Hand-over after the visit to a maker of radio-control components.

They supply car kit makers and model aircraft builders and want a low-profile digital servo of the 13 kg·cm class, 50,000 a year. The full-height servos they sell foul the upper deck of newer touring cars. They assemble and test on their own line and will pay for tooling over three years. Cost aim: 9 euros ex works, with horns and mounting hardware.

**Performance at 6 V**
- 13 kg·cm (1.27 N·m) at stall, which is a 6.5 kg pull at 20 mm. The receiver supply gives 18 W at most.
- 60° in 0.15 s unloaded, and 90° each way from neutral.
- 0.3 N·m held for minutes. A jammed wheel for ten seconds must do no damage.
- Free play at the output under 1.5°.

**Fit**
- Tray opening 41.5 × 20.7 mm, screws of 2.2 mm on 49 × 10 mm. At most 20 mm below the tray's face and 35 mm over all, to the shaft's tip.
- Shaft on the centre line, no more than 10.5 mm from the body's end.
- Shaft end to the usual 25-tooth, 5.9 mm spline with an M3 thread.
- Links go into 1.5 mm holes, ball studs into 2.5 mm holes. Users want radii from 8 mm or less to at least 20 mm.
- Three-way 2.54 mm receiver plug. The lead leaves low at one end, with 8 mm free beyond the wall. A 20 N tug must not reach the electrical joints.
- 55 g at most without horns and hardware.

**Use**
Dry tracks and fair-weather flying, 0 to 40 °C, some dust. No water rating is asked. Frames shake, so vibration must be damped at the mounting. The cars have their own servo savers. The repair desk wants to reach the gears with a cross-head screwdriver.

# The design

**Where the height goes**

The tray opening fixes the plan, so I make the body 40.6 × 20.2 mm and spend my effort on height. I have 20 mm below the tray and 35 mm in all.

The motor comes first. A brushless or coreless motor would run cooler, but at 9 euros with a full kit I take a brushed iron-core motor, 17 mm across and 12 mm long. Laid on its side it would raise everything above it by 5 mm: about 36 mm over all and over 21 mm below the tray's face. So it stands upright with its pinion on top.

The stack from the underside is then:
- board, 1.4 to 2.2 mm
- motor, to 14.2 mm
- a deck that carries the gears, with its plate to 15.3 mm
- gears, to 23.7 mm
- upper bearing, 23.8 to 26.3 mm
- spline, to 30.9 mm

The ears' underside is at 17.6 mm.

**Four reductions on two pins**

The motor turns 24,000 rpm bare and gives 2.28 mN·m/A. With 2.96 A through the bridge, less 0.15 A of friction, that is 6.4 mN·m. The speed target allows a ratio of up to about 345 at 23,000 rpm. I choose 295:1, which needs 1.27 / (0.0064 × 295) = 67% efficiency. I estimate 68 to 76% for a greased train, so the margin is thin.

The output wheel is as large as the end wall lets it be: 39 teeth of module 0.4, 16.0 mm over the tips, with the shaft 9.1 mm from the end. The cover is scalloped round it and keeps about 0.85 mm of wall there. With a 15-tooth pinion this stage gives only 2.6:1. Two more stages would need 10.6:1 each, and a 9-tooth pinion of module 0.3 would then drive a 29 mm wheel, wider than the case. So there are four stages: 9:51, 10:50, 12:48 and 15:39.

A separate axis for each gear would not fit in the plan. The first and third gears share a pin 10.8 mm from the output, and the second gear turns in line with the motor, 9.0 mm further on. Its pin cannot pass through the motor, so the deck has a tower over the motor pinion that holds the pin. The second gear is a bell that stands over the tower. The price is that its wheel hangs below its bore and magnifies any lean of the pin.

At stall the last mesh carries 1.27 N·m / 7.8 mm = 163 N. Over 3.2 mm of face and module 0.4 that is 127 MPa, or roughly 320 MPa at the root with a form factor of 2.5. The first pinion's mesh sees 24 N over 1.2 mm, roughly 165 MPa by the same sum, which is too much for brass under repeated load. The second gear's pinion has the most, up to 101 N over 1.8 mm, or roughly 470 MPa. Of the gears, only the motor pinion and the first wheel, at 4.7 N, are brass. The others are case-hardened 16MnCr5.

The middle pin is 1.5 mm thick and spans 8.3 mm between its bushes. The last mesh pushes it with 173 N, which bends it with 360 N·mm: about 1,080 MPa before the smaller wheel force is added. It has to be a hardened dowel pin. Fatigue from repeated stalls to both sides is still to be worked out, for the pin and for the moulded teeth; if the pin falls short, it must be thicker.

The output runs in two ball bearings, 6 × 10 mm above and 4 × 9 mm below, 11 mm apart. A 64 N pull at a 20 mm arm, about 18 mm above the lower bearing, puts 105 N on the upper one. The mesh can add 91 N. That makes 196 N against a static rating of about 220 N.

**Making the pieces at 50,000 a year**

The second, third and output gears are metal injection moulded, each in one piece. The second gear's pinion rises straight from its bell, so a hob would have no run-out. The bores are sized and the output journals ground afterwards.

The middle case surrounds the motor and has to carry its heat away. Cast in zinc, its roughly 2.3 cm³ would weigh about 9 g more and use up nearly the whole mass margin. I extrude it in 6063 aluminium, saw it, machine both ends and anodise it. The four screw channels are open to the inside through slits, so the die needs no thin cores for them.

The covers and the deck are PA6-GF30 mouldings. A machined aluminium deck would hold its centres better, but it would spend the cost aim on one hidden piece. The mouldings therefore carry the burden. Their seats are placed from the middle pin's seat, because that pin is in all four meshes, to 0.11 mm, and to 0.13 mm for some of the deck's. Two dowels on the deck set the cover's seats over the deck's. I expect to correct both moulds at the first articles, and to try the two pieces together.

**Position, stops and wiring**

A 220° potentiometer under the deck is driven directly by the output gear, so gear play does not come between the sensor and the horn. A rib in the socket presses its shaft onto the flat. A shim sets the output's end play to 0.04 mm, so thrust goes into the bearings.

A 2 mm spring pin in the output gear meets shoulders in the top cover at 95° each way. At stall it presses with 1.27 N·m / 5.9 mm = 215 N on a projected 1.65 × 1.6 mm of nylon, or about 81 MPa. The round pin will bed into the flat shoulder at first. A run into it at full speed strikes harder; the stops have to be calculated for that blow and given more area if they need it.

One board lies under the motor, whose tags are soldered straight into it. Three short wires go to the potentiometer. The three 1.3 mm cores of the lead leave through a rubber relief that hooks behind the end wall and presses the board's end onto a rib. After 1 s at stall the controller cuts the current to 1 A, which leaves 1.85 W in the winding. Glue between the motor and its seat leads that into the aluminium.

**Assembly and repair**

The bushes and bearings are pressed into cover and deck first. The potentiometer and motor join the deck, which is lowered into the middle case. The first gear slides under the tower's roof and the middle pin is pressed through it. Then come the second gear, the output, the third gear and the top cover. From below come the relief and the board, its wires already soldered. Then the motor's tags are soldered, and the bottom cover and four 2 × 20 mm screws follow.

Taking out those screws frees the top cover, and three gears lift off. The first gear also needs the middle pin pulled out.

The kit has four horns with holes from 6.8 to 24.5 mm radius, an M3 screw, and rubber grommets with eyelets and screws for the ears.

**Check against the brief**

- Stall torque 1.27 N·m: met only if the train reaches 67%, or 72% at 40 °C, where the copper has 8% more resistance, and 76% there once a fuse of 0.1 ohm is in; to be tested.
- Pull of 6.5 kg at 20 mm: the bearings hold it by calculation for a link in the horn's plate. A ball stud in the 18.4 or the 20.9 mm hole stands off the plate and can use up the margin; to be tested. At holes inside about 16 mm a full stall takes the upper bearing past its rating: about 390 N at the 6.8 mm hole, and more with a ball stud at 7.4 mm. I keep the short radii, so the upper bearing must grow until its rating covers them, ball studs included. It will no longer pass inside the stops, which need another place, and the lower bearing has to be checked too.
- Supply 18 W: at stall 2.96 A for the motor and 0.01 A for the logic, × 6 V = 17.8 W. Left to itself, only a nominal winding would keep to that. At 0 °C the copper has 8% less resistance and stall would take about 19 W. A reversal at full speed could take nearly twice the stall current, since the motor's own voltage then adds to the supply's. So the controller measures the motor's current and holds it to 2.96 A at all times. The margin is 1%; whether it measures that closely is to be tested.
- Speed: not shown. At a steady 23,000 rpm 60° takes 0.13 s, which leaves 0.02 s of the 0.15 s for running up. The rotor's inertia has to go into the sum; if the time is too short, the ratio must come down, at a cost in torque.
- Travel: met, stops at 95° for the 90° asked.
- Holding 0.3 N·m, and ten seconds jammed: to be tested for heat. The jam is missed at the short radii, where it can dent the upper bearing. There is no fuse. A shorted bridge could overheat the servo and start a fire, so the board needs one that bears 1 s of stall but not a lasting one, at some cost in torque. With 0.1 ohm in it the train would have to reach 76% at 40 °C, the most that I estimate, so the fuse and the ratio have to be worked out together. Whether it also bears one short stall after another is to be tested, for a blown fuse leaves the model without steering.
- Play: the tooth clearances alone give about 0.45°. With bearings and pins I estimate 0.9° at mean sizes; to be tested at the moulds' limits.
- Tray opening: met, 0.45 mm free at each end and 0.25 mm at each side. The relief cannot fold into that gap, as the cores alone are 1.3 mm thick, so the lead's end goes in first, tilted. The tray's thickness limits the tilt; I ask the buyer for it.
- Depth and height: met, 16.6 mm of the 20 below the tray's face with the grommets under the ears, and 30.9 mm of the 35 over all. The larger upper bearing will be wider too and raise the shaft's tip, for which 4.1 mm are left.
- Shaft position: met, on the centre line and 9.1 mm from the end, of 10.5 mm allowed.
- Spline, thread, mounting pattern and plug: met, with 25 teeth on 5.9 mm, M3, ear holes on 49 × 10 mm for the 2.2 mm screws, and three ways at 2.54 mm.
- Link radii and holes: met for the 8 to 20 mm asked, with 6.8 to 24.5 mm for 1.5 mm links and 7.4 to 20.9 mm for ball studs. One 20.9 mm hole of the double horn is 2.5 mm wide for this, as the other horns' ball stud holes end at 18.4 mm.
- Room for the lead: the relief fits, standing out 5.4 mm. Whether the ribbon bends well in the other 2.6 mm is to be tested.
- Tug of 20 N: not shown. Only friction in 1.1 mm of rubber neck, squeezed by 0.4 mm, holds the cores. I expect them to need a clamp or a knot behind the relief, which the model lacks; then to be tested.
- Vibration: to be tested on the grommets.
- Mass: met by estimate, 45 g of the 55 g without the kit.
- Dry use, 0 to 40 °C: no seals are fitted. Dust and temperature are to be tested.
- Access to the gears: met with a screwdriver, except for changing the first gear. I ask the buyer whether the repair desk can use pliers on its pin. Whether the pin's bush stays in the deck when the pin is pulled and pressed in again is to be tested.
- Cost: not costed. The iron-core motor and the moulded deck serve it. The 9 euros, and the tooling over three years, have to be worked out before release.

The larger upper bearing, the new place for the stops, the fuse and the clamp or knot for the lead are not yet in the model that follows, and all of them hold up the release.

design.py (build123d, millimetres) builds the pieces and their assembly, and ends with product, the parts list, where each made piece names the folder of its shop programs. Its other words: bodies: what moves as one, the first standing still; joins: how the copies of a body hold; joints: a tree, each at 0 in the pose drawn; stops: copies that meet at the end of a range; couples: gears, screws, belts and cables; cables: drawn only; order: each copy with the way it comes from, and how far; show: about six seconds of the product at work; beside: lies by the product; in_place: wound, tied or threaded where it sits; yearly: how many are made in a year; spec: the ratings, loads, sizes and flows of such a product; drives: what moves each axis; tools: tool points with their payload; tolerances: datums, sizes and fits that matter, by piece. Part 1 of 2:

FILE: design.py
"""Low-profile digital RC servo, 13 kg cm, with its horns and mounting kit.

The case pieces share one origin: on the output axis, at the underside of the case.
"""

from functools import cache
from math import acos, asin, atan2, copysign, cos, degrees, pi, radians, sin, tan

from build123d import *


# Case
CASE_LENGTH = 40.6
CASE_WIDTH = 20.2
CASE_RADIUS = 0.6
OUTPUT_FROM_END = 9.1
WALL = 1.1
DRAFT = 0.5
SEAM = 0.15  # broken edge where two case sections meet
SLEEVE_BOTTOM = 1.8
SLEEVE_TOP = 14.6
ROOM_RADIUS = 1.3
REGISTER_PLAY = 0.1  # a side, of deck and bottom cover in their registers
REGISTER_RADIUS = 2.1
LIP = 0.8  # what is left of a wall round a register
SCREW_INSET = 2.6
GAP = 0.2  # of small reliefs and clearances

CABLE_END = -OUTPUT_FROM_END
MOTOR_END = CABLE_END + CASE_LENGTH
CASE_MIDDLE = CABLE_END + CASE_LENGTH / 2
SCREW_PLACES = [(CASE_MIDDLE + i * (CASE_LENGTH / 2 - SCREW_INSET), j * (CASE_WIDTH / 2 - SCREW_INSET)) for i in (-1, 1) for j in (-1, 1)]

# Top cover, outside
ROOF = [(CABLE_END, 23.5), (2.4, 25.6), (MOTOR_END, 24.2)]  # x and height of the shoulders
ROOF_EDGE = 0.3
HUMP_WIDTH = 16.6
HUMP_TOP = 26.3
HUMP_DRAFT = 2
HUMP_EDGE = 0.2
RAMP_START = 24.5
RAMP_ANGLE = 28
STEP_TOP = 25.4
STEP_RADIUS = 1.8
BOSS_TOP = 27.1
BOSS_FOOT_D = 13.2
BOSS_TOP_D = 10.6
BOSS_EDGE = 1.5
GUSSET_WIDTH = 0.8
GUSSET_REACH = 6.2
SHAFT_HOLE_D = 6.3
LABEL_X = 15.3
LABEL_SIZE = 13.4
LABEL_RADIUS = 1
LABEL_DEPTH = 0.15
DIMPLE_D = 1.8

# Ears: the standard servo mounting, 4.5 mm holes on 49 x 10
EAR_SPAN = 56
EAR_WIDTH = 19.4
EAR_RADIUS = 1.7
EAR_BOTTOM = 17.6
EAR_THICK = 2.7
EAR_EDGE = 0.2
MOUNT_PITCH = (49, 10)
MOUNT_HOLE_D = 4.5
MOUNT_SLOT = 2.7
RIB_WIDTH = 0.9
RIB_LENGTH = 3.6
RIB_HEIGHT = 1.8

# Gear train: teeth, module, profile shift, and what is taken off the teeth for backlash
PRESSURE_ANGLE = 20
MOTOR_PINION = (9, 0.3, 0.4, 0)
FIRST_WHEEL = (51, 0.3, -0.4, 0.05)
FIRST_PINION = (10, 0.3, 0.4, 0.01)
SECOND_WHEEL = (50, 0.3, -0.4, 0.03)
SECOND_PINION = (12, 0.3, 0.5, 0.01)
THIRD_WHEEL = (48, 0.3, -0.5, 0.03)
THIRD_PINION = (15, 0.4, 0.5, 0.02)
OUTPUT_WHEEL = (39, 0.4, -0.5, 0.02)
MIDDLE_X = (OUTPUT_WHEEL[0] + THIRD_PINION[0]) * OUTPUT_WHEEL[1] / 2
MOTOR_X = MIDDLE_X + (FIRST_WHEEL[0] + MOTOR_PINION[0]) * FIRST_WHEEL[1] / 2

# Gear deck
DECK_BOTTOM = 14.2
DECK_TOP = 15.3
DECK_PAD_TOP = 16.4
PAD_RADIUS = 1.8
LEAD_IN = 0.3
TOWER_D = 7
TOWER_ROOF = 17
TOWER_TOP = 19.8
SHUT_OFF = 3  # degrees, where the mould's halves slide on each other
HOUSING_D = 11.2
HOUSING_BOTTOM = 11.9
POT_BOSS_D = 3.8
GATE_POST = (7.6, 1.6)  # x and diameter of the post that the deck is filled through
PILOT_PLAY = 0.02  # on the diameter of the dowels, and of the bushes of motor and potentiometer
DOWEL_PLACES = [(5.6, 8), (29.4, 0)]  # the first stands in a hole of the top cover, the second in a slot
DOWEL_D = 1.5
DOWEL_HEIGHT = 1.8
DOWEL_SLOT = 0.3  # how much longer than wide the slot is
DOWEL_BOSS_D = 3
DOWEL_HOLE_DEPTH = 4.5

# Pins and bushes: the pins stand still, pressed into the deck, and the top cover slips over them
PIN_D = 1.5  # m6, as hardened dowel pins are sold
GEAR_BORE = 1.53
FIRST_BORE = 1.54  # of the first pinion, which closes when its wheel is pressed on
COVER_BUSH_BORE = 1.52
PRESS_BORE = 1.49  # of the deck's bush and its tower
PILOT_BORE = 1.45  # drilled or moulded, then sized by a round broach
MIDDLE_PIN_LENGTH = 11
SECOND_PIN_LENGTH = 7
SECOND_PIN_Z = TOWER_ROOF + 0.9
PIN_HOLE_TOP = 25.45
PIN_BOSS_D = 5
BUSH_D = 3.03
BUSH_SEAT_D = 3
DECK_BUSH_LENGTH = 1.3
COVER_BUSH_LENGTH = 1.5
EDGE = 0.1  # broken edge of small turned pieces

# Heights and widths in the gear train
GEAR_GAP = 0.3  # between gears that overlap: more than their end play and their rocking on the pins
END_PLAY = 0.1  # of the gears on each pin
SCALLOP_PLAY = 0.25
THRUST_FACE = 0.1  # a thrust face stands up to this far proud
FIRST_WIDTH = 0.9
SECOND_WIDTH = 1.2
THIRD_WIDTH = 1.8
OUTPUT_WIDTH = 3.2
MOTOR_PINION_WIDTH = 1.2
BELL_D = 9.4
BELL_BORE = 7.4
FIRST_SEAT_D = 3.2  # the first pinion's teeth are topped to this size where they enter the wheel
SEAT_GRIP = 0.03  # interference of this seat
FIRST_PINION_Z = DECK_BOTTOM + DECK_BUSH_LENGTH
FIRST_Z = FIRST_PINION_Z + THRUST_FACE / 2
SECOND_Z = FIRST_Z + FIRST_WIDTH + GEAR_GAP
OUTPUT_Z = SECOND_Z + SECOND_WIDTH + GEAR_GAP
THIRD_Z = OUTPUT_Z + OUTPUT_WIDTH + GEAR_GAP
BELL_TOP = THIRD_Z - GEAR_GAP
COVER_SEATS = 23.8
TRAIN_TOP = COVER_SEATS - END_PLAY

# Stops
STOP_PIN_D = 2
STOP_PIN_LENGTH = 5
STOP_PIN_DEPTH = 3
STOP_PIN_WALL = 0.9
STOP_RADIUS = 5.9
STOP_INNER = 5.25  # the upper bearing passes inside the stops
STOP_THICK = 3
STOP_Z = THIRD_Z + THRUST_FACE
TRAVEL = 95  # degrees each way to the stops

# Bearings: bore, outside, width
UPPER_BEARING = (6, 10, 2.5)
LOWER_BEARING = (4, 9, 2.5)
BEARING_GRIP = 0.03  # of the moulded seats
JOURNAL_PLAY = 0.01  # the journals slide into their inner rings
LOWER_BEARING_Z = DECK_TOP - LOWER_BEARING[2]
SHIM = (4.05, 5.3, 0.2)  # bore, outside, thickness; 0.1 to 0.3 thick, chosen for each lot of mouldings
OUTPUT_PLAY = 0.04  # the end play that the shim leaves between the two bearings

# Output shaft: the standard 25-tooth servo spline, tapped M3
SPLINE_TEETH = 25
SPLINE_D = 5.9
SPLINE_ROOT_D = 5.3
SPLINE_TOP = 30.9
SPLINE_CHAMFER = 0.3
HORN_THREAD = 3
HORN_THREAD_DEPTH = 5.5
HORN_THREAD_MOUTH = 3.3
TAP_HOLE_D = 2.5
TAP_HOLE_DEPTH = 7.5
UPPER_SHOULDER_D = 6.5
LOWER_SHOULDER_D = SHIM[1]
SOCKET_PLAY = 0.06
SOCKET_DEPTH = 3.6
SOCKET_BITE = 0.04  # of the flat, and of the rib opposite
SOCKET_RIB = 0.3

# Motor
MOTOR_D = 17
MOTOR_LENGTH = 12
MOTOR_CAP = 1.6
MOTOR_BUSH_D = 4.5
MOTOR_BUSH_HEIGHT = 0.8
CHAMBER_D = MOTOR_BUSH_D + PILOT_PLAY  # in the deck: it centres the motor
MOTOR_SHAFT_D = 1.5  # h6
MOTOR_PINION_BORE = 1.48  # pressed onto that shaft
MOTOR_PINION_PILOT = 1.4
SHAFT_PLAY = 0.02  # a side, in the bushes of motor and potentiometer
MOTOR_PINION_Z = FIRST_Z - (MOTOR_PINION_WIDTH - FIRST_WIDTH) / 2
MOTOR_FACE_HOLE = (5.5, 1.3, 1.2)  # y, diameter and depth
MOTOR_PEG = (1.2, 0.8)  # under the deck: it enters that hole and clocks the motor
MOTOR_TAG_Y = 6
MOTOR_TAG_HOLE = 1.4
MOTOR_SEAT_D = 17.2
MOTOR_SEAT_END = 24.5  # beyond it the seat is open

# Potentiometer
POT_SIZE = 9.5
POT_HEIGHT = 4.5
POT_TOP = HOUSING_BOTTOM - GAP  # it seats on its lugs alone
POT_BUSH_D = 5.6
POT_BUSH_HEIGHT = 0.8
POT_LUG_TOP = 9.4
POT_LUG_THICK = 1
POT_SCREW_Y = 6.8
POT_SHAFT_D = 2.5
POT_SHAFT_FLAT = 0.75  # from the axis
POT_SHAFT_TOP = 15.9
POT_TAGS = [(x, -3) for x in (-2.5, 0, 2.5)]
POT_TAG_LENGTH = 1
POT_WIRE_D = 0.6
POT_LOOP = [(2.7, 0, -2.3, 0.2), (4.8, 2, -0.5, 0.9), (7, -0.6, 0.9, 0), (5, -5.2, 1.2, -0.4)]  # x, y and their steps from wire to wire
POT_LOOP_Z = 5.2

# Screws that form their thread in the nylon
SCREW_D = 2
SCREW_HEAD = (3, 0.7)
SCREW_CLEAR_D = 2.2
SCREW_PILOT_D = 1.7
CASE_SCREW_LENGTH = 20
POT_SCREW_LENGTH = 6
HEAD_RECESS = (3.3, 0.9)
HEAD_WALL = 0.8  # round that recess
HEAD_PAD_RADIUS = HEAD_RECESS[0] / 2 + HEAD_WALL

# Middle case and bottom cover, inside
CHANNEL_D = 2.5  # the case screws' way through middle case and deck
CHANNEL_WALL = 1
CHANNEL_SLIT = 1.4
PROFILE_RADIUS = 0.4
LOWER_REGISTER = 2.4  # floor of the recess for board and bottom cover
FLOOR = 0.9

# Control board
BOARD_Z = 1.4
BOARD_THICK = 0.8
BOARD_ENDS = (-7, 30)
BOARD_WIDTH = 17.2
BOARD_NOTCH = HEAD_PAD_RADIUS + GAP  # from each screw's axis
BOARD_SEAT = (-6.35, 1.1, 8)  # x, length and width of the rib that the strain relief presses the board onto
BOARD_REST = (1.1, 2.8)
BOARD_PLAY = 0.25  # over the rests, for the motor's length; they catch the board in a knock
BOARD_RESTS = [(x, y) for x in (3, 14, 24.5) for y in (-7.9, 7.9)]
LEAD_PADS = [(-4.9, y) for y in (1.9, 0, -1.9)]  # ground, supply, signal; all wires are lapped onto the top side
POT_PADS = [(x, -7.2) for x in (1.3, 2.9, 4.5)]
BOARD_TOP = BOARD_Z + BOARD_THICK

# Lead and strain relief
CORE_D = 1.3
LEAD_Z = 4.1
RELIEF_LENGTH = 5.4
RELIEF_ROOT = (5.8, 3.6)
RELIEF_TIP = (5, 2.5)
RELIEF_FLANGE = (6.6, 4.2, 0.8)
RELIEF_INNER = (7.8, 1, 6.8)  # width, bottom and top of the inner flange, which hooks behind the bottom cover's rim
RELIEF_TOE = (1.1, 1.1)  # length and width of the two toes that stand on the board
TOE_SQUEEZE = 0.2
RELIEF_SQUEEZE = 0.4  # the bottom cover presses the neck onto the lead
NOTCH_WIDTH = 5.6
NOTCH_TOP = 5.6
LEAD_TWIST = [(-19.5, 1.2, 4.4, 15), (-25, 1.2, 3.9, 45), (-30, 0.4, 3.2, 75)]  # x, y, z and roll of the ribbon
COIL_Z = 2.9
COIL = [  # the folded lead in plan
    (-36, -1), (-43, -1.6), (-50, -1.8), (-56.6, -0.7), (-62.5, 3), (-69.5, 7.1), (-76.5, 9.4), (-82, 8.8), (-85, 5.2), (-84, 1), (-79.4, -2.2),
    (-72, -4.2), (-65, -5.2), (-58, -6.3), (-50, -8.6), (-41.5, -11.6), (-35, -14.9), (-31.8, -15.4), (-30.4, -13.4), (-32, -11.3), (-36.2, -9.8),
    (-43.3, -7.3), (-50.5, -5.6), (-57.5, -4.4), (-63.5, -3.4), (-70.2, -2.7), (-77.3, -0.6), (-81.8, 2), (-82.8, 5.2), (-81, 7.3), (-77, 7.7),
    (-71, 5.8), (-64, 1.4), (-57, -2.5), (-50, -3.4)]
LEAD_FAN = [(-42, -3.5, 3.2, 1.5), (-34.5, -4.8, 3.8, 2.1)]  # x, y, z and spacing of the cores toward the plug
TIE_PLACE = (-57.4, -3.5, -16)
TIE_ROOM = (7.4, 4)
TIE_SECTION = (1.8, 0.9)
TIE_PITCH = 2.1
TIE_TURNS = 3

# Plug: the standard three-way servo plug, 2.54 mm pitch
PLUG_PLACE = (-27.1, -7.7, -31)
PLUG_SIZE = (14, 2.6, 7.9)
PLUG_PITCH = 2.54
PLUG_GRIP = 5.5
PLUG_WINDOW = (8.6, 10.8)
PLUG_MOUTH = 0.9
HEADER_PIN = 0.64  # the receiver's square pins
CONTACT_SIZE = 1.7
CONTACT_ENDS = (2, 13.2)

# Horns: plate thickness, hub diameter and hub height of each
DISC_HORN = (2.3, 8.8, 4.6)
CROSS_HORN = (1.9, 8.8, 4.9)
SINGLE_HORN = (2.6, 8.8, 5.2)
DOUBLE_HORN = (2.5, 10.2, 5.8)
HORN_SOCKET_DEPTH = 3.2
HORN_GRIP = 0.03  # a thumb's push onto the spline
HORN_WEB = 1.4
HORN_SCREW_HOLE = 3.2
HORN_HEAD_RECESS = 5.6
HORN_EDGE = 0.3
LINK_HOLE_D = 1.5
BALL_HOLE_D = 2.5
HOLE_RING = (3.4, 0.15)
DISC_D = 20.5
DISC_HOLE_RADIUS = 7.4
CROSS_HOLES = [6.8 + 3.7 * k for k in range(4)]
CROSS_ROOT = 9.4
CROSS_TIP_D = 4.6
CROSS_BLEND = 1.5
SINGLE_HOLES = [11 + 3.7 * k for k in range(3)]
SINGLE_ROOT_D = 13
SINGLE_TIP_D = 7.6
SINGLE_WAIST = 12.5
SINGLE_BLEND = 15
DOUBLE_HOLES = [10.1 + 3.6 * k for k in range(5)]
DOUBLE_ROOT = 14
DOUBLE_TIP_D = 8
DOUBLE_BLEND = 8

# Mounting kit
GROMMET_D = 6.3
GROMMET_HEIGHT = 4.7
GROMMET_FLANGE = 1.2
GROMMET_BORE = 2.9
GROMMET_EDGE = 0.5
EYELET_D = 3
EYELET_RIM_D = 4.3
EYELET_LENGTH = 4.7
EYELET_WALL = 0.25
MOUNT_SCREW = (2.2, 15)
MOUNT_SCREW_WASHER = (5.7, 0.5)
MOUNT_SCREW_HEAD = (3.9, 1.9)
MOUNT_SCREW_POINT = 0.9
HORN_SCREW_LENGTH = 6
HORN_SCREW_HEAD = (4.8, 1.9)

# Where the kit lies: x, y and heading
DISC_PLACE = (26, -34, -59)
CROSS_PLACE = (-5.3, -40.2, -39)
SINGLE_PLACE = (29.3, -89.3, 98)
DOUBLE_PLACE = (-12.6, -96, 5.6)
GROMMET_PLACES = [(-30.1, -33.4), (-29.8, -48.5), (-28.3, -65.2), (-26.9, -80.5)]
EYELET_PLACES = [(-74.3, -72.6, -5), (-67, -71.6, -5), (-57.6, -69, -4), (-50.2, -67.4, -3)]
MOUNT_SCREW_PLACES = [(-78.7, -50.2, 0), (-70, -50.9, 1), (-59.7, -50.2, 2), (-50, -48.5, 2)]
HORN_SCREW_PLACE = (-56.5, -97, 0)

BASE = (Align.CENTER, Align.CENTER, Align.MIN)
HEAD = (Align.CENTER, Align.CENTER, Align.MAX)


def polar(radius, angle):
    return radius * cos(angle), radius * sin(angle)


def tip_diameter(gear):
    teeth, module, shift, _ = gear
    return module * (teeth + 2 + 2 * shift)


def level(z):
    return Plane.XY.offset(z)


@cache
def gear_outline(gear, thinner=0):
    """Involute teeth with round roots; one tooth points along +x."""
    teeth, module, shift, backlash = gear
    alpha = radians(PRESSURE_ANGLE)
    base = teeth * module / 2 * cos(alpha)
    tip = tip_diameter(gear) / 2
    root = tip - 2.25 * module
    foot = root + 0.25 * module

    def half_tooth(radius):
        roll = acos(min(base / radius, 1))
        return (pi / 2 + 2 * shift * tan(alpha) - (backlash + thinner) / module) / teeth + tan(alpha) - alpha - tan(roll) + roll

    flank = [(r, half_tooth(r)) for r in (foot + (tip - foot) * k / 5 for k in range(6))]
    pitch = 2 * pi / teeth
    with BuildSketch() as outline:
        with BuildLine():
            for middle in (k * pitch for k in range(teeth)):
                rise = [polar(r, middle - a) for r, a in flank]
                fall = [polar(r, middle + a) for r, a in reversed(flank)]
                Spline(rise)
                ThreePointArc(rise[-1], polar(tip, middle), fall[0])
                Spline(fall)
                ThreePointArc(fall[-1], polar(root, middle + pitch / 2), polar(foot, middle + pitch - flank[0][1]))
        make_face()
    return outline.sketch


def pinion_seat(pinion, seat_d):
    """The toothed hole that a pinion's topped teeth are pressed into."""
    teeth = gear_outline(pinion, SEAT_GRIP)
    with BuildSketch() as seat:
        add(teeth)
        Circle((seat_d - SEAT_GRIP) / 2, mode=Mode.INTERSECT)
    return seat.sketch


def spline_outline(grip=0):
    """The 25 serrations of the output shaft and of the horns."""
    pitch = 2 * pi / SPLINE_TEETH
    corners = [(SPLINE_ROOT_D, -0.42), (SPLINE_D, -0.1), (SPLINE_D, 0.1), (SPLINE_ROOT_D, 0.42)]
    with BuildSketch() as outline:
        Polygon([polar((d - grip) / 2, (k + part) * pitch) for k in range(SPLINE_TEETH) for d, part in corners], align=None)
    return outline.sketch


def case_outline(inset=0, radius=CASE_RADIUS):
    with BuildSketch() as outline:
        with Locations((CASE_MIDDLE, 0)):
            RectangleRounded(CASE_LENGTH - 2 * inset, CASE_WIDTH - 2 * inset, radius)
    return outline.sketch


def corner_pads(inset, radius=PAD_RADIUS, corner=ROOM_RADIUS):
    """A pad round each case screw, filling its corner of the room."""
    room = case_outline(inset, corner)
    with BuildSketch() as pads:
        with Locations((CASE_MIDDLE, 0)):
            with GridLocations(CASE_LENGTH, CASE_WIDTH, 2, 2):
                RectangleRounded(2 * (SCREW_INSET + radius), 2 * (SCREW_INSET + radius), radius)
        add(room, mode=Mode.INTERSECT)
    return pads.sketch


def inward(x, y):
    """The diagonal from a corner of the case into its room, in degrees."""
    return degrees(atan2(copysign(1, -y), copysign(1, CASE_MIDDLE - x)))


def hump_outline(inset=0):
    with BuildSketch() as outline:
        Circle(HUMP_WIDTH / 2 - inset)
        Rectangle(MOTOR_END - WALL - inset, HUMP_WIDTH - 2 * inset, align=(Align.MIN, Align.CENTER))
    return outline.sketch


def above_roof(drop=0):
    """In side view: all that lies over the shoulders."""
    with BuildSketch(Plane.XZ) as side:
        Polygon([*[(x, z - drop) for x, z in ROOF], (MOTOR_END, SPLINE_TOP), (CABLE_END, SPLINE_TOP)], align=None)
    return side.sketch


def ramp_plane(drop=0):
    return Plane((RAMP_START, 0, HUMP_TOP), z_dir=(sin(radians(RAMP_ANGLE)), 0, cos(radians(RAMP_ANGLE)))).offset(-drop)


def gear_hump():
    """The raised top of the cover: round about the output, ramped over the motor, on a rounded step."""
    foot = ROOF[0][1] - ROOF_EDGE
    flare = (HUMP_TOP - foot) * tan(radians(HUMP_DRAFT))
    plan = level(foot) * hump_outline(-flare)
    with BuildPart() as hump:
        extrude(plan, HUMP_TOP - foot, taper=HUMP_DRAFT)
        split(bisect_by=ramp_plane(), keep=Keep.BOTTOM)
        fillet(hump.faces().sort_by(Axis.Z)[-1].edges(), HUMP_EDGE)
        with BuildSketch(Plane.XZ) as step:
            with Locations((CABLE_END + SEAM, foot)):
                Rectangle(OUTPUT_FROM_END + ROOF[1][0], STEP_TOP - foot, align=Align.MIN)
            fillet(step.vertices().group_by(Axis.Y)[-1].sort_by(Axis.X)[0], STEP_RADIUS)
        extrude(amount=HUMP_WIDTH / 2 - HUMP_EDGE / 2, both=True)
    return hump.part


def gear_room():
    """The hollow of the top cover, round its bosses, ribs and stops"""
    plan, roof = level(DECK_PAD_TOP) * case_outline(WALL, ROOM_RADIUS), above_roof(WALL)
    rebate = level(SLEEVE_TOP) * case_outline(LIP, REGISTER_RADIUS)
    pads = level(DECK_PAD_TOP) * corner_pads(WALL / 2)
    ceiling = HUMP_TOP - WALL
    hump = level(BELL_TOP) * hump_outline(WALL)
    with BuildPart() as under_hump:
        extrude(hump, ceiling - BELL_TOP)
        split(bisect_by=ramp_plane(WALL), keep=Keep.BOTTOM)
    hump_room = under_hump.part
    with BuildPart() as room:
        extrude(plan, ceiling - DECK_PAD_TOP, taper=DRAFT)
        extrude(roof, CASE_WIDTH, both=True, mode=Mode.SUBTRACT)
        add(hump_room)
        # screw bosses, a scallop for the output gear, and the rebate that takes the deck
        extrude(pads, ceiling - DECK_PAD_TOP, taper=-DRAFT, mode=Mode.SUBTRACT)
        with BuildSketch(level(DECK_PAD_TOP)):
            Circle(tip_diameter(OUTPUT_WHEEL) / 2 + SCALLOP_PLAY)
        extrude(amount=THIRD_Z + GAP - DECK_PAD_TOP, taper=DRAFT)
        extrude(rebate, DECK_PAD_TOP - SLEEVE_TOP)
        # dowel bosses, each run out into its wall
        with BuildSketch(level(DECK_PAD_TOP)):
            for (x, y), heading, more in zip(DOWEL_PLACES, (90, 0), (0, DOWEL_SLOT)):
                with Locations(Location((x, y), heading) * Pos(DOWEL_BOSS_D / 2)):
                    SlotCenterToCenter(DOWEL_BOSS_D + more, DOWEL_BOSS_D)
        extrude(amount=ceiling - DECK_PAD_TOP, taper=-DRAFT, mode=Mode.SUBTRACT)
        # bearing boss, pin bosses and the rib between them
        with BuildSketch(level(COVER_SEATS)):
            Circle(UPPER_BEARING[1] / 2 + WALL)
        with BuildSketch(level(COVER_SEATS + THRUST_FACE)):
            with Locations((MIDDLE_X, 0), (MOTOR_X, 0)):
                Circle(PIN_BOSS_D / 2)
            Rectangle(MOTOR_X, RIB_WIDTH, align=(Align.MIN, Align.CENTER))
        extrude(amount=ceiling - COVER_SEATS, mode=Mode.SUBTRACT)
        # stops for the pin in the output gear
        with BuildSketch(level(STOP_Z)):
            for side in (1, -1):
                with Locations(Rot(0, 0, side * (180 - TRAVEL)) * Pos(STOP_INNER, -side * (STOP_PIN_D + STOP_THICK) / 2)):
                    Rectangle(CASE_WIDTH / 4, STOP_THICK, align=(Align.MIN, Align.CENTER))
        extrude(amount=ceiling - STOP_Z, mode=Mode.SUBTRACT)
    return room.part


@cache
def make_top_cover():
    outline, roof, hump, room = case_outline(), above_roof(), gear_hump(), gear_room()
    ear_top = EAR_BOTTOM + EAR_THICK
    with BuildPart() as ears:
        with BuildSketch(level(EAR_BOTTOM)):
            with Locations((CASE_MIDDLE, 0)):
                RectangleRounded(EAR_SPAN, EAR_WIDTH, EAR_RADIUS)
                with GridLocations(*MOUNT_PITCH, 2, 2):
                    Circle(MOUNT_HOLE_D / 2, mode=Mode.SUBTRACT)
                with GridLocations(EAR_SPAN, MOUNT_PITCH[1], 2, 2):
                    Rectangle(EAR_SPAN - MOUNT_PITCH[0], MOUNT_SLOT, mode=Mode.SUBTRACT)
        extrude(amount=EAR_THICK)
        fillet(ears.faces().sort_by(Axis.Z)[-1].edges(), EAR_EDGE)
        with BuildSketch(Plane.XZ):
            with Locations((CASE_MIDDLE, ear_top)):
                Trapezoid(CASE_LENGTH + 2 * RIB_LENGTH, RIB_HEIGHT + SEAM, degrees(atan2(RIB_HEIGHT, RIB_LENGTH)), align=(Align.CENTER, Align.MIN))
        extrude(amount=RIB_WIDTH / 2, both=True)
    with BuildPart() as cover:
        extrude(level(SLEEVE_TOP) * outline, EAR_BOTTOM - SLEEVE_TOP)
        chamfer(cover.faces().sort_by(Axis.Z)[0].edges(), SEAM)
        extrude(level(EAR_BOTTOM) * outline, HUMP_TOP - EAR_BOTTOM, taper=DRAFT)
        extrude(roof, CASE_WIDTH, both=True, mode=Mode.SUBTRACT)
        shoulders = cover.edges().filter_by_position(Axis.Z, ROOF[0][1] - SEAM, HUMP_TOP)
        ridge = shoulders.sort_by_distance((ROOF[1][0], 0, ROOF[1][1]))[0]
        fillet([edge for edge in shoulders if edge != ridge], ROOF_EDGE)
        add(hump)
        add(ears.part)
        # shaft boss with four gussets
        with Locations((0, 0, HUMP_TOP)):
            Cone(BOSS_FOOT_D / 2, BOSS_TOP_D / 2, BOSS_TOP - HUMP_TOP, align=BASE)
        fillet(cover.faces().sort_by(Axis.Z)[-1].edges(), BOSS_EDGE)
        with BuildSketch(level(HUMP_TOP)):
            with PolarLocations(0, 2, angular_range=180):
                SlotOverall(2 * GUSSET_REACH, GUSSET_WIDTH)
        extrude(amount=BOSS_TOP - HUMP_TOP - SEAM)
        # label recess with a dimple in its middle
        with BuildSketch(level(HUMP_TOP)):
            with Locations((LABEL_X, 0)):
                RectangleRounded(LABEL_SIZE, LABEL_SIZE, LABEL_RADIUS)
        extrude(amount=-LABEL_DEPTH, mode=Mode.SUBTRACT)
        with Locations((LABEL_X, 0, HUMP_TOP - LABEL_DEPTH)):
            Cone(DIMPLE_D / 4, DIMPLE_D / 2, 2 * LABEL_DEPTH, align=HEAD, mode=Mode.SUBTRACT)
        add(room, mode=Mode.SUBTRACT)
        # bearing seat, relieved over the inner ring
        with Locations((0, 0, COVER_SEATS)):
            Cylinder((UPPER_BEARING[1] - BEARING_GRIP) / 2, UPPER_BEARING[2], align=BASE, mode=Mode.SUBTRACT)
            Cone(UPPER_BEARING[1] / 2 + LEAD_IN, UPPER_BEARING[1] / 2 - LEAD_IN, 2 * LEAD_IN, align=BASE, mode=Mode.SUBTRACT)
            Cylinder(sum(UPPER_BEARING[:2]) / 4, UPPER_BEARING[2] + THRUST_FACE, align=BASE, mode=Mode.SUBTRACT)
            Cylinder(SHAFT_HOLE_D / 2, SPLINE_TOP - COVER_SEATS, align=BASE, mode=Mode.SUBTRACT)
        # bush seats and pin holes
        with Locations((MIDDLE_X, 0, COVER_SEATS), (MOTOR_X, 0, COVER_SEATS)):
            Cylinder(BUSH_SEAT_D / 2, COVER_BUSH_LENGTH, align=BASE, mode=Mode.SUBTRACT)
            Cylinder(PIN_D / 2 + GAP, PIN_HOLE_TOP - COVER_SEATS, align=BASE, mode=Mode.SUBTRACT)
        # hole and slot for the deck's dowels
        with BuildSketch(level(DECK_PAD_TOP)):
            with Locations(DOWEL_PLACES[0]):
                Circle((DOWEL_D + PILOT_PLAY) / 2)
            with Locations(DOWEL_PLACES[1]):
                SlotCenterToCenter(DOWEL_SLOT, DOWEL_D + PILOT_PLAY)
        extrude(amount=DOWEL_HOLE_DEPTH, taper=DRAFT, mode=Mode.SUBTRACT)
        # pilot holes of the case screws
        with BuildSketch(level(DECK_PAD_TOP)):
            with Locations(SCREW_PLACES):
                Circle(SCREW_PILOT_D / 2)
        extrude(amount=HEAD_RECESS[1] + CASE_SCREW_LENGTH + 1 - DECK_PAD_TOP, taper=DRAFT, mode=Mode.SUBTRACT)
    return cover.part


@cache
def sleeve_profile():
    """Section of the extruded middle case: a motor seat and four open screw channels."""
    reach = CHANNEL_D / 2 + CHANNEL_WALL
    outline, room, corners = case_outline(), case_outline(WALL, PROFILE_RADIUS), corner_pads(WALL / 2, reach)
    with BuildSketch() as profile:
        add(outline)
        add(room, mode=Mode.SUBTRACT)
        with Locations((MOTOR_X, 0)):
            Circle(MOTOR_SEAT_D / 2 + WALL)
            Rectangle(MOTOR_SEAT_END - MOTOR_X, CASE_WIDTH, align=(Align.MIN, Align.CENTER))
            Circle(MOTOR_SEAT_D / 2, mode=Mode.SUBTRACT)
        with Locations((MOTOR_SEAT_END, 0)):
            Rectangle(MOTOR_END - WALL - MOTOR_SEAT_END, CASE_WIDTH - 2 * WALL, align=(Align.MIN, Align.CENTER), mode=Mode.SUBTRACT)
        add(corners)
        blend = [v for v in profile.vertices() if abs(abs(v.Y) - CASE_WIDTH / 2 + WALL) < 1e-3]
        fillet(blend, PROFILE_RADIUS)
        for x, y in SCREW_PLACES:
            with Locations(Location((x, y), inward(x, y))):
                Circle(CHANNEL_D / 2, mode=Mode.SUBTRACT)
                Rectangle(reach + GAP, CHANNEL_SLIT, align=(Align.MIN, Align.CENTER), mode=Mode.SUBTRACT)
    return profile.sketch


@cache
def make_middle_case():
    profile, register = sleeve_profile(), case_outline(LIP, REGISTER_RADIUS)
    with BuildPart() as sleeve:
        extrude(level(SLEEVE_BOTTOM) * profile, SLEEVE_TOP - SLEEVE_BOTTOM)
        # registers for the deck and for the bottom cover
        extrude(level(DECK_BOTTOM) * register, SLEEVE_TOP - DECK_BOTTOM, mode=Mode.SUBTRACT)
        extrude(level(SLEEVE_BOTTOM) * register, LOWER_REGISTER - SLEEVE_BOTTOM, mode=Mode.SUBTRACT)
        # notch for the strain relief
        with Locations((CABLE_END, 0, NOTCH_TOP)):
            Box(3 * WALL, NOTCH_WIDTH, NOTCH_TOP, align=HEAD, mode=Mode.SUBTRACT)
    return sleeve.part


@cache
def make_bottom_cover():
    outline, room, seats = case_outline(), case_outline(WALL, ROOM_RADIUS), corner_pads(WALL / 2, HEAD_PAD_RADIUS)
    pads = corner_pads(LIP + REGISTER_PLAY, HEAD_PAD_RADIUS, REGISTER_RADIUS - REGISTER_PLAY)
    with BuildPart() as cover:
        extrude(outline, SLEEVE_BOTTOM)
        fillet(cover.faces().sort_by(Axis.Z)[0].edges(), ROOF_EDGE)
        chamfer(cover.faces().sort_by(Axis.Z)[-1].edges(), SEAM)
        extrude(level(FLOOR) * room, SLEEVE_BOTTOM, mode=Mode.SUBTRACT)
        # corner pads, which register in the middle case
        extrude(level(FLOOR) * seats, SLEEVE_BOTTOM - FLOOR)
        extrude(level(SLEEVE_BOTTOM) * pads, LOWER_REGISTER - SLEEVE_BOTTOM)
        chamfer(cover.edges().group_by(Axis.Z)[-1], GAP)
        # seat and rests for the board
        with Locations((BOARD_SEAT[0], 0, FLOOR)):
            Box(*BOARD_SEAT[1:], BOARD_Z - FLOOR, align=BASE)
        with BuildSketch(level(FLOOR)):
            with Locations(BOARD_RESTS):
                Rectangle(*BOARD_REST)
        extrude(amount=BOARD_Z - BOARD_PLAY - FLOOR)
        # holes of the case screws
        with Locations(Plane.XY.reverse()):
            with Locations([(x, -y) for x, y in SCREW_PLACES]):
                CounterBoreHole(SCREW_CLEAR_D / 2, HEAD_RECESS[0] / 2, HEAD_RECESS[1])
    return cover.part


@cache
def make_gear_deck():
    outline, tray, pads = case_outline(LIP + REGISTER_PLAY, REGISTER_RADIUS), case_outline(LIP + REGISTER_PLAY + FLOOR), corner_pads(LIP + FLOOR / 2, CHANNEL_D / 2 + FLOOR, REGISTER_RADIUS)
    roof_d = CHAMBER_D - 2 * (TOWER_ROOF - DECK_TOP) * tan(radians(SHUT_OFF))
    with BuildPart() as deck:
        # a tray with a pad in each corner; its edge registers the top cover to the middle case
        extrude(level(DECK_BOTTOM) * outline, DECK_PAD_TOP - DECK_BOTTOM)
        chamfer(deck.faces().sort_by(Axis.Z)[0].edges(), EDGE)
        chamfer(deck.faces().sort_by(Axis.Z)[-1].edges(), LEAD_IN)
        extrude(level(DECK_TOP) * tray, DECK_PAD_TOP - DECK_TOP, mode=Mode.SUBTRACT)
        extrude(level(DECK_TOP) * pads, DECK_PAD_TOP - DECK_TOP)
        # two dowels set the top cover's seats over the deck's
        with Locations([(x, y, DECK_PAD_TOP) for x, y in DOWEL_PLACES]):
            Cylinder(DOWEL_D / 2, DECK_PAD_TOP - DECK_TOP, align=HEAD)
            Cone(DOWEL_D / 2, DOWEL_D / 2 - DOWEL_HEIGHT * tan(radians(DRAFT)), DOWEL_HEIGHT, align=BASE)
        chamfer(deck.edges().group_by(Axis.Z)[-1], LEAD_IN)
        # tower over the motor pinion, open toward the first wheel
        with BuildSketch(level(DECK_TOP)):
            with Locations((MOTOR_X, 0)):
                Circle(TOWER_D / 2)
            with Locations((MIDDLE_X, 0)):
                Circle(tip_diameter(FIRST_WHEEL) / 2 + LEAD_IN, mode=Mode.SUBTRACT)
        extrude(amount=TOWER_TOP - DECK_TOP, taper=DRAFT)
        with BuildSketch(level(DECK_TOP)):
            with Locations((MOTOR_X, 0)):
                Circle(CHAMBER_D / 2)
        extrude(amount=TOWER_ROOF - DECK_TOP, taper=SHUT_OFF, mode=Mode.SUBTRACT)
        with BuildSketch(level(TOWER_ROOF)):
            with Locations((MOTOR_X, 0)):
                Circle(roof_d / 2)
        extrude(amount=TOWER_TOP - TOWER_ROOF, taper=DRAFT)
        with Locations((MOTOR_X, 0, DECK_BOTTOM)):
            Cylinder(CHAMBER_D / 2, DECK_TOP - DECK_BOTTOM, align=BASE, mode=Mode.SUBTRACT)
            Cone(CHAMBER_D / 2 + LEAD_IN, CHAMBER_D / 2, LEAD_IN, align=BASE, mode=Mode.SUBTRACT)
        with Locations((MOTOR_X, 0, TOWER_TOP)):
            Cylinder(PRESS_BORE / 2, TOWER_TOP - SECOND_PIN_Z, align=HEAD, mode=Mode.SUBTRACT)
        # peg that clocks the motor
        with Locations((MOTOR_X, MOTOR_FACE_HOLE[0], DECK_BOTTOM)):
            Cylinder(MOTOR_PEG[0] / 2, MOTOR_PEG[1], align=HEAD)
        chamfer(deck.edges().group_by(Axis.Z)[0], LEAD_IN)
        # bearing housing, which also centres the potentiometer, and the bosses of its screws
        with BuildSketch(level(DECK_BOTTOM)):
            Circle(HOUSING_D / 2)
        extrude(amount=HOUSING_BOTTOM - DECK_BOTTOM)
        with BuildSketch(level(DECK_BOTTOM)):
            with Locations((0, POT_SCREW_Y), (0, -POT_SCREW_Y)):
                Circle(POT_BOSS_D / 2)
            with Locations((GATE_POST[0], 0)):
                Circle(GATE_POST[1] / 2)
        extrude(amount=POT_LUG_TOP - DECK_BOTTOM, taper=DRAFT)
        with Locations((0, 0, DECK_TOP)):
            Cylinder((LOWER_BEARING[1] - BEARING_GRIP) / 2, LOWER_BEARING[2], align=HEAD, mode=Mode.SUBTRACT)
            Cone(LOWER_BEARING[1] / 2 - LEAD_IN, LOWER_BEARING[1] / 2 + LEAD_IN, 2 * LEAD_IN, align=HEAD, mode=Mode.SUBTRACT)
            Hole((POT_BUSH_D + PILOT_PLAY) / 2)
        with Locations((0, 0, HOUSING_BOTTOM)):
            Cone((POT_BUSH_D + PILOT_PLAY) / 2 + GAP, (POT_BUSH_D + PILOT_PLAY) / 2, GAP, align=BASE, mode=Mode.SUBTRACT)
        with Locations((MIDDLE_X, 0, DECK_TOP)):
            Hole(BUSH_SEAT_D / 2)
        with BuildSketch(level(POT_LUG_TOP)):
            with Locations((0, POT_SCREW_Y), (0, -POT_SCREW_Y)):
                Circle(SCREW_PILOT_D / 2)
        extrude(amount=DECK_TOP - POT_LUG_TOP, taper=DRAFT, mode=Mode.SUBTRACT)
        # the case screws pass through slots that open to the corners
        with BuildSketch(level(DECK_BOTTOM)):
            with Locations([Location((x, y), inward(x, y) + 180) * Pos(SCREW_INSET / 2) for x, y in SCREW_PLACES]):
                SlotCenterToCenter(SCREW_INSET, CHANNEL_D)
        extrude(amount=DECK_PAD_TOP - DECK_BOTTOM, mode=Mode.SUBTRACT)
    return deck.part


def pin_bush(bore, length):
    """Knurled outside, to hold in the nylon."""
    with BuildPart() as bush:
        Cylinder(BUSH_D / 2, length, align=BASE)
        Hole(bore / 2)
        chamfer(bush.edges().filter_by(GeomType.CIRCLE), EDGE)
    return bush.part


def make_deck_bush():
    return pin_bush(PRESS_BORE, DECK_BUSH_LENGTH)


def make_pin_bush():  # in the top cover
    return pin_bush(COVER_BUSH_BORE, COVER_BUSH_LENGTH)


def make_motor_pinion():
    teeth = gear_outline(MOTOR_PINION)
    with BuildPart() as pinion:
        extrude(teeth, MOTOR_PINION_WIDTH)
        Hole(MOTOR_PINION_BORE / 2)
    return pinion.part


FIRST_SEAT_LENGTH = FIRST_Z + FIRST_WIDTH - FIRST_PINION_Z
FIRST_PINION_LENGTH = OUTPUT_Z - FIRST_PINION_Z
BELL_HEIGHT = BELL_TOP - SECOND_Z
BELL_DEPTH = TOWER_TOP + THRUST_FACE - SECOND_Z


def make_first_pinion():
    """Its teeth are topped at the lower end, which leaves a shoulder for the wheel."""
    teeth = gear_outline(FIRST_PINION)
    with BuildPart() as pinion:
        extrude(teeth, FIRST_PINION_LENGTH)
        with BuildSketch():
            Circle(tip_diameter(FIRST_PINION))
            Circle(FIRST_SEAT_D / 2, mode=Mode.SUBTRACT)
        extrude(amount=FIRST_SEAT_LENGTH, mode=Mode.SUBTRACT)
        Hole(FIRST_BORE / 2)
    return pinion.part


def make_first_wheel():
    teeth, seat = gear_outline(FIRST_WHEEL), pinion_seat(FIRST_PINION, FIRST_SEAT_D)
    with BuildPart() as wheel:
        extrude(teeth, FIRST_WIDTH)
        extrude(seat, FIRST_WIDTH, mode=Mode.SUBTRACT)
    return wheel.part


def second_gear(bore):
    """Wheel and pinion in one, joined by a bell that stands over the deck's tower."""
    wheel, pinion = gear_outline(SECOND_WHEEL), gear_outline(SECOND_PINION)
    lean = BELL_DEPTH * tan(radians(DRAFT))
    with BuildPart() as gear:
        Cone(BELL_D / 2 + lean, BELL_D / 2, BELL_HEIGHT, align=BASE)
        chamfer(gear.faces().sort_by(Axis.Z)[-1].edges(), LEAD_IN)
        extrude(wheel, SECOND_WIDTH)
        extrude(level(BELL_HEIGHT) * pinion, TRAIN_TOP - BELL_TOP)
        Cone(BELL_BORE / 2 + lean, BELL_BORE / 2, BELL_DEPTH, align=BASE, mode=Mode.SUBTRACT)
        with Locations((0, 0, BELL_DEPTH)):
            Cylinder(BUSH_SEAT_D / 2, THRUST_FACE, align=HEAD)
        Hole(bore / 2)
    return gear.part


def make_second_gear():
    return second_gear(GEAR_BORE)


def third_gear(bore):
    pinion, wheel = gear_outline(THIRD_PINION), gear_outline(THIRD_WHEEL)
    with BuildPart() as gear:
        extrude(pinion, THIRD_Z - OUTPUT_Z)
        extrude(level(THIRD_Z - OUTPUT_Z) * wheel, THIRD_WIDTH)
        Cylinder(BUSH_SEAT_D / 2, TRAIN_TOP - OUTPUT_Z, align=BASE)
        Hole(bore / 2)
    return gear.part


def make_third_gear():
    return third_gear(GEAR_BORE)


def output_height(z):
    """The output gear's origin is the lower end of its shaft."""
    return z - LOWER_BEARING_Z


LOWER_SHOULDER = output_height(DECK_TOP + SHIM[2])
UPPER_SHOULDER = output_height(COVER_SEATS - OUTPUT_PLAY)


def output_gear(stock=0):
    """The output gear before it is tapped, with grinding stock on its journals."""
    wheel, spline = gear_outline(OUTPUT_WHEEL), spline_outline()
    journal_top, top = output_height(COVER_SEATS + UPPER_BEARING[2]), output_height(SPLINE_TOP)
    with BuildPart() as gear:
        extrude(level(journal_top) * spline, top - journal_top)
        Cone(SPLINE_D / 2 - SPLINE_CHAMFER + top, SPLINE_D / 2 - SPLINE_CHAMFER, top, align=BASE, mode=Mode.INTERSECT)
        # journals and their shoulders
        with BuildSketch(Plane.XZ):
            lower, upper = ((bearing[0] - JOURNAL_PLAY) / 2 + stock for bearing in (LOWER_BEARING, UPPER_BEARING))
            Polygon((0, 0), (lower - LEAD_IN, 0), (lower, LEAD_IN), (lower, LOWER_SHOULDER), (LOWER_SHOULDER_D / 2, LOWER_SHOULDER),
                    (LOWER_SHOULDER_D / 2, output_height(OUTPUT_Z)), (UPPER_SHOULDER_D / 2, output_height(OUTPUT_Z)), (UPPER_SHOULDER_D / 2, UPPER_SHOULDER),
                    (upper, UPPER_SHOULDER), (upper, journal_top - LEAD_IN), (upper - stock - EDGE / 4, journal_top), (0, journal_top), align=None)
        revolve(axis=Axis.Z)
        extrude(level(output_height(OUTPUT_Z)) * wheel, OUTPUT_WIDTH)
        for z, shoulder_d, radius in ((OUTPUT_Z, LOWER_SHOULDER_D, 2 * LEAD_IN), (OUTPUT_Z + OUTPUT_WIDTH, UPPER_SHOULDER_D, GAP)):
            roots = gear.edges().filter_by(GeomType.CIRCLE).filter_by(lambda edge: abs(2 * edge.radius - shoulder_d) < 1e-3)
            fillet(roots.sort_by_distance((0, 0, output_height(z)))[0], radius)
        with Locations((0, 0, top)):
            Cylinder(TAP_HOLE_D / 2, TAP_HOLE_DEPTH, align=HEAD, mode=Mode.SUBTRACT)
        # the stop pin's wall fills the roots of teeth that never mesh
        with Locations((-STOP_RADIUS, 0, output_height(OUTPUT_Z))):
            Cylinder(STOP_PIN_D / 2 + STOP_PIN_WALL, OUTPUT_WIDTH, align=BASE)
            Cylinder(STOP_PIN_D / 2, OUTPUT_WIDTH, align=BASE, mode=Mode.SUBTRACT)
        # flatted socket that drives the potentiometer: a rib bites into the shaft and keeps it on the flat
        with BuildSketch():
            Circle((POT_SHAFT_D + SOCKET_PLAY) / 2)
            split(bisect_by=Plane.YZ.offset(POT_SHAFT_FLAT - SOCKET_BITE), keep=Keep.BOTTOM)
            with Locations((SOCKET_BITE - POT_SHAFT_D / 2 - SOCKET_RIB, 0)):
                Circle(SOCKET_RIB, mode=Mode.SUBTRACT)
        extrude(amount=SOCKET_DEPTH, mode=Mode.SUBTRACT)
        Cone(POT_SHAFT_D / 2 + GAP, POT_SHAFT_D / 2 - EDGE, LEAD_IN, align=BASE, mode=Mode.SUBTRACT)
    return gear.part


def make_output_gear():
    blank = output_gear()
    with BuildPart() as gear:
        add(blank)
        with Locations((0, 0, output_height(SPLINE_TOP))):
            CounterSinkHole(HORN_THREAD / 2, HORN_THREAD_MOUTH / 2, HORN_THREAD_DEPTH, 90)
    return gear.part


def make_output_shim():
    bore, outside, thick = SHIM
    with BuildPart() as shim:
        Cylinder(outside / 2, thick, align=BASE)
        Hole(bore / 2)
    return shim.part


def steel_pin(length):
    with BuildPart() as pin:
        Cylinder(PIN_D / 2, length, align=BASE)
        chamfer(pin.edges().filter_by(GeomType.CIRCLE), SEAM)
    return pin.part


def make_middle_pin():
    return steel_pin(MIDDLE_PIN_LENGTH)


def make_second_pin():
    return steel_pin(SECOND_PIN_LENGTH)


def make_stop_pin():
    with BuildPart() as pin:
        Cylinder(STOP_PIN_D / 2, STOP_PIN_LENGTH, align=BASE)
        chamfer(pin.edges().filter_by(GeomType.CIRCLE), SEAM)
        Hole(STOP_PIN_D / 4)
    return pin.part


def inner_ring(bore, outside, width):
    with BuildPart() as ring:
        Cylinder((bore + (outside - bore) / 4) / 2, width, align=BASE)
        Hole(bore / 2)
    return ring.part


def outer_ring(bore, outside, width):
    with BuildPart() as ring:
        Cylinder(outside / 2, width, align=BASE)
        chamfer(ring.edges().filter_by(GeomType.CIRCLE), EDGE)
        Hole((bore + (outside - bore) / 4 + EDGE) / 2)
        with Locations((0, 0, 0), (0, 0, width)):
            Cylinder((outside - (outside - bore) / 4) / 2, 2 * GAP, mode=Mode.SUBTRACT)
    return ring.part


def make_upper_bearing_inner_ring():
    return inner_ring(*UPPER_BEARING)


def make_upper_bearing_outer_ring():
    return outer_ring(*UPPER_BEARING)


def make_lower_bearing_inner_ring():
    return inner_ring(*LOWER_BEARING)


def make_lower_bearing_outer_ring():
    return outer_ring(*LOWER_BEARING)


def make_motor():  # origin on its front face
    with BuildPart() as motor:
        Cylinder(MOTOR_D / 2, MOTOR_LENGTH - MOTOR_CAP, align=HEAD)
        fillet(motor.faces().sort_by(Axis.Z)[-1].edges(), CASE_RADIUS)
        Cylinder(MOTOR_D / 2 - LEAD_IN, MOTOR_LENGTH - 1, align=HEAD)
        Cylinder(MOTOR_BUSH_D / 2, MOTOR_BUSH_HEIGHT, align=BASE)
        with Locations((0, 0, -MOTOR_LENGTH)):
            Cylinder(MOTOR_D / 2 - LEAD_IN, MOTOR_CAP, align=BASE)
            Cylinder(MOTOR_BUSH_D / 2, MOTOR_BUSH_HEIGHT, align=HEAD)
            with Locations((0, MOTOR_TAG_Y), (0, -MOTOR_TAG_Y)):
                Box(MOTOR_TAG_HOLE - GAP, LEAD_IN, BOARD_THICK + GAP, align=HEAD)
        with Locations((0, MOTOR_FACE_HOLE[0])):
            Cylinder(MOTOR_FACE_HOLE[1] / 2, MOTOR_FACE_HOLE[2], align=HEAD, mode=Mode.SUBTRACT)
        with Locations((0, 0, MOTOR_BUSH_HEIGHT)):
            Cylinder(MOTOR_SHAFT_D / 2 + SHAFT_PLAY, MOTOR_LENGTH + MOTOR_BUSH_HEIGHT, align=HEAD, mode=Mode.SUBTRACT)
    return motor.part


def make_motor_shaft():
    with BuildPart() as shaft:
        with Locations((0, 0, MOTOR_PINION_Z + MOTOR_PINION_WIDTH - DECK_BOTTOM)):
            Cylinder(MOTOR_SHAFT_D / 2, MOTOR_LENGTH + 2, align=HEAD)
        chamfer(shaft.edges().filter_by(GeomType.CIRCLE), EDGE)
    return shaft.part


def make_potentiometer():  # origin on its front face
    with BuildPart() as pot:
        with BuildSketch():
            RectangleRounded(POT_SIZE, POT_SIZE, CASE_RADIUS)
        extrude(amount=-POT_HEIGHT)
        Cylinder(POT_BUSH_D / 2, POT_BUSH_HEIGHT, align=BASE)
        with BuildSketch(level(POT_LUG_TOP - POT_TOP)):
            SlotCenterToCenter(2 * POT_SCREW_Y, POT_BOSS_D, rotation=90)
            with Locations((0, POT_SCREW_Y), (0, -POT_SCREW_Y)):
                Circle(SCREW_CLEAR_D / 2, mode=Mode.SUBTRACT)
        extrude(amount=-POT_LUG_THICK)
        with Locations([(x, y, -POT_HEIGHT) for x, y in POT_TAGS]):
            Box(1, LEAD_IN, POT_TAG_LENGTH, align=HEAD)
        Cylinder(POT_SHAFT_D / 2 + SHAFT_PLAY, POT_HEIGHT, mode=Mode.SUBTRACT)
    return pot.part


def make_potentiometer_shaft():
    with BuildPart() as shaft:
        with Locations((0, 0, POT_SHAFT_TOP - POT_TOP)):
            Cylinder(POT_SHAFT_D / 2, POT_SHAFT_TOP - POT_TOP + 2, align=HEAD)
        chamfer(shaft.edges().group_by(Axis.Z)[-1], LEAD_IN)
        with Locations((POT_SHAFT_FLAT, 0, POT_BUSH_HEIGHT)):
            Box(POT_SHAFT_D, POT_SHAFT_D, POT_SHAFT_TOP, align=(Align.MIN, Align.CENTER, Align.MIN), mode=Mode.SUBTRACT)
    return shaft.part


@cache
def board_outline():
    """The board's edge: corners cut for the screws, a hole for the motor's rear bush."""
    notches = corner_pads(WALL / 2, BOARD_NOTCH)
    with BuildSketch() as outline:
        with Locations((sum(BOARD_ENDS) / 2, 0)):
            Rectangle(BOARD_ENDS[1] - BOARD_ENDS[0], BOARD_WIDTH)
        add(notches, mode=Mode.SUBTRACT)
        with Locations((MOTOR_X, 0)):
            Circle(MOTOR_BUSH_D / 2 + LEAD_IN, mode=Mode.SUBTRACT)
    return outline.sketch

def make_control_board():
    outline = board_outline()
    with BuildPart() as board:
        extrude(outline, BOARD_THICK)
        with Locations((MOTOR_X, MOTOR_TAG_Y), (MOTOR_X, -MOTOR_TAG_Y)):
            Hole(MOTOR_TAG_HOLE / 2)
    return board.part


def ribbon_slot():
    """The way of the three cores through the strain relief, across x."""
    with BuildSketch(Plane.YZ) as slot:
        SlotOverall(3 * CORE_D, CORE_D)
    return slot.sketch


@cache
def make_strain_relief():
    """Origin on the lead's axis, in the outer face of the case."""
    width, height, thick = RELIEF_FLANGE
    span, bottom, top = RELIEF_INNER
    slot = ribbon_slot()
    with BuildPart() as relief:
        for x, size in ((-thick, RELIEF_ROOT), (-RELIEF_LENGTH, RELIEF_TIP)):
            with BuildSketch(Plane.YZ.offset(x)):
                RectangleRounded(*size, PROFILE_RADIUS)
        loft()
        with BuildSketch(Plane.YZ.offset(-thick)):
            RectangleRounded(width, height, PROFILE_RADIUS)
        extrude(amount=thick)
        # the inner flange, and its two toes that hold the board's end down
        with BuildSketch(Plane.YZ.offset(WALL)):
            with Locations((0, bottom - LEAD_Z)):
                RectangleRounded(span, top - bottom, PROFILE_RADIUS, align=(Align.CENTER, Align.MIN))
        extrude(amount=thick)
        with BuildSketch(Plane.YZ.offset(WALL + thick)):
            with Locations([(side * (span - RELIEF_TOE[1]) / 2, BOARD_TOP - TOE_SQUEEZE - LEAD_Z) for side in (-1, 1)]):
                Rectangle(RELIEF_TOE[1], NOTCH_TOP - BOARD_TOP + TOE_SQUEEZE, align=(Align.CENTER, Align.MIN))
        extrude(amount=RELIEF_TOE[0])
        # the neck, which is squeezed in the notch
        with Locations((0, 0, NOTCH_TOP + RELIEF_SQUEEZE / 2 - LEAD_Z)):
            Box(WALL, NOTCH_WIDTH, NOTCH_TOP + RELIEF_SQUEEZE - SLEEVE_BOTTOM, align=(Align.MIN, Align.CENTER, Align.MAX))
        extrude(slot, RELIEF_LENGTH, both=True, mode=Mode.SUBTRACT)
    return relief.part


def make_plug_housing():
    """Stands on its edge, the wire end at x = 0 and the latches toward -y."""
    length, thick, width = PLUG_SIZE
    ways = [(k - 1) * PLUG_PITCH for k in range(3)]
    with BuildPart() as plug:
        Box(PLUG_GRIP, thick, width, align=(Align.MIN, Align.CENTER, Align.CENTER))
        with BuildSketch(Plane.YZ) as nose:
            Rectangle(thick - GAP, width - GAP)
            chamfer(nose.vertices().group_by(Axis.X)[-1], CASE_RADIUS)
        extrude(amount=length)
        for z in ways:
            with Locations((0, 0, z)):
                Box(CONTACT_ENDS[1], CONTACT_SIZE, CONTACT_SIZE, align=(Align.MIN, Align.CENTER, Align.CENTER), mode=Mode.SUBTRACT)
                Box(length, PLUG_MOUTH, PLUG_MOUTH, align=(Align.MIN, Align.CENTER, Align.CENTER), mode=Mode.SUBTRACT)
            # window, and the slits beside the latch
            with Locations((PLUG_WINDOW[0], 0, z)):
                Box(PLUG_WINDOW[1] - PLUG_WINDOW[0], thick, CONTACT_SIZE, align=(Align.MIN, Align.MAX, Align.CENTER), mode=Mode.SUBTRACT)
            with Locations([(PLUG_GRIP + PROFILE_RADIUS, 0, z + side * (CONTACT_SIZE - GAP) / 2) for side in (-1, 1)]):
                Box(PLUG_WINDOW[0] - PLUG_GRIP, thick, GAP, align=(Align.MIN, Align.MAX, Align.CENTER), mode=Mode.SUBTRACT)
    return plug.part


def make_plug_contact():
    with BuildPart() as contact:
        with BuildSketch(Plane.YZ.offset(CONTACT_ENDS[0])):
            Circle(CONTACT_SIZE / 2 - EDGE)
        extrude(amount=PLUG_WINDOW[0] - CONTACT_ENDS[0])
        with BuildSketch(Plane.YZ.offset(PLUG_WINDOW[0])):
            RectangleRounded(CONTACT_SIZE, CONTACT_SIZE, LEAD_IN)
            Rectangle(HEADER_PIN, HEADER_PIN, mode=Mode.SUBTRACT)
        extrude(amount=CONTACT_ENDS[1] - PLUG_WINDOW[0])
    return contact.part


def make_lead_tie():
    """A coated wire wound round the folded lead, along x."""
    half_width, half_height = ((room + TIE_SECTION[1]) / 2 for room in TIE_ROOM)
    steps = 16

    def place(k):
        c, s = polar(1, 2 * pi * k / steps - pi / 4)
        fullness = (c**4 + s**4) ** -0.25
        return TIE_PITCH * (k / steps - TIE_TURNS / 2), half_width * c * fullness, half_height * s * fullness

    with BuildPart() as tie:
        with BuildLine() as path:
            Spline([place(k) for k in range(TIE_TURNS * steps + 1)])
        wire = path.edge()
        with BuildSketch(Plane(wire @ 0, x_dir=(wire % 0).cross(Vector(1, 0, 0)).cross(wire % 0), z_dir=wire % 0)):
            SlotOverall(*TIE_SECTION)
        sweep(path=wire, binormal=Pos(TIE_PITCH / 4) * wire)
    return tie.part


def horn(outline, sizes, link_holes, ball_holes=(), rings=()):
    """A horn as it lies, hub up: a plate with link holes, and a hub with the spline's socket."""
    thick, hub_d, height = sizes
    socket = spline_outline(HORN_GRIP)
    with BuildPart() as piece:
        extrude(outline, thick)
        fillet(piece.faces().sort_by(Axis.Z)[-1].edges(), HORN_EDGE)
        with BuildSketch(level(height)):
            Circle(hub_d / 2)
        extrude(amount=thick - height, taper=-2 * DRAFT)
        hub = piece.faces().filter_by(GeomType.CONE).sort_by(SortBy.AREA)[-1]
        fillet(hub.edges().sort_by(Axis.Z)[0], HORN_EDGE)
        fillet(piece.faces().sort_by(Axis.Z)[-1].edges(), HORN_EDGE)
        extrude(level(height) * socket, -HORN_SOCKET_DEPTH, mode=Mode.SUBTRACT)
        with Locations((0, 0, height)):
            Cone(SPLINE_ROOT_D / 2 - EDGE, SPLINE_D / 2 + EDGE, 2 * EDGE + HORN_EDGE, align=HEAD, mode=Mode.SUBTRACT)
        Hole(HORN_SCREW_HOLE / 2)
        if (recess := round(height - HORN_SOCKET_DEPTH - HORN_WEB, 2)) > 0:
            Cylinder(HORN_HEAD_RECESS / 2, recess, align=BASE, mode=Mode.SUBTRACT)
        for places, d in ((link_holes, LINK_HOLE_D), (ball_holes, BALL_HOLE_D)):
            if places:
                with Locations(places):
                    Hole(d / 2)
        for x, y in rings:
            with Locations((x, y, thick)):
                Cylinder(HOLE_RING[0] / 2, HOLE_RING[1], align=HEAD, mode=Mode.SUBTRACT)
    return piece.part


def on_arms(radii, arms, first=0):
    return [polar(r, radians(first + 360 * k / arms)) for k in range(arms) for r in radii]


def tapered_arm(root, reach, tip_d):
    """One arm along +x: root wide at the hub, round about its last hole."""
    with BuildSketch() as arm:
        with BuildLine():
            lean = acos((tip_d / 2) / (reach**2 + root**2 / 4) ** 0.5)
            x, y = polar(tip_d / 2, pi - asin(root / 2 / (reach**2 + root**2 / 4) ** 0.5) - lean)
            Polyline((reach + x, y), (0, root / 2), (0, -root / 2), (reach + x, -y))
            ThreePointArc((reach + x, -y), (reach + tip_d / 2, 0), (reach + x, y))
        make_face()
    return arm.sketch
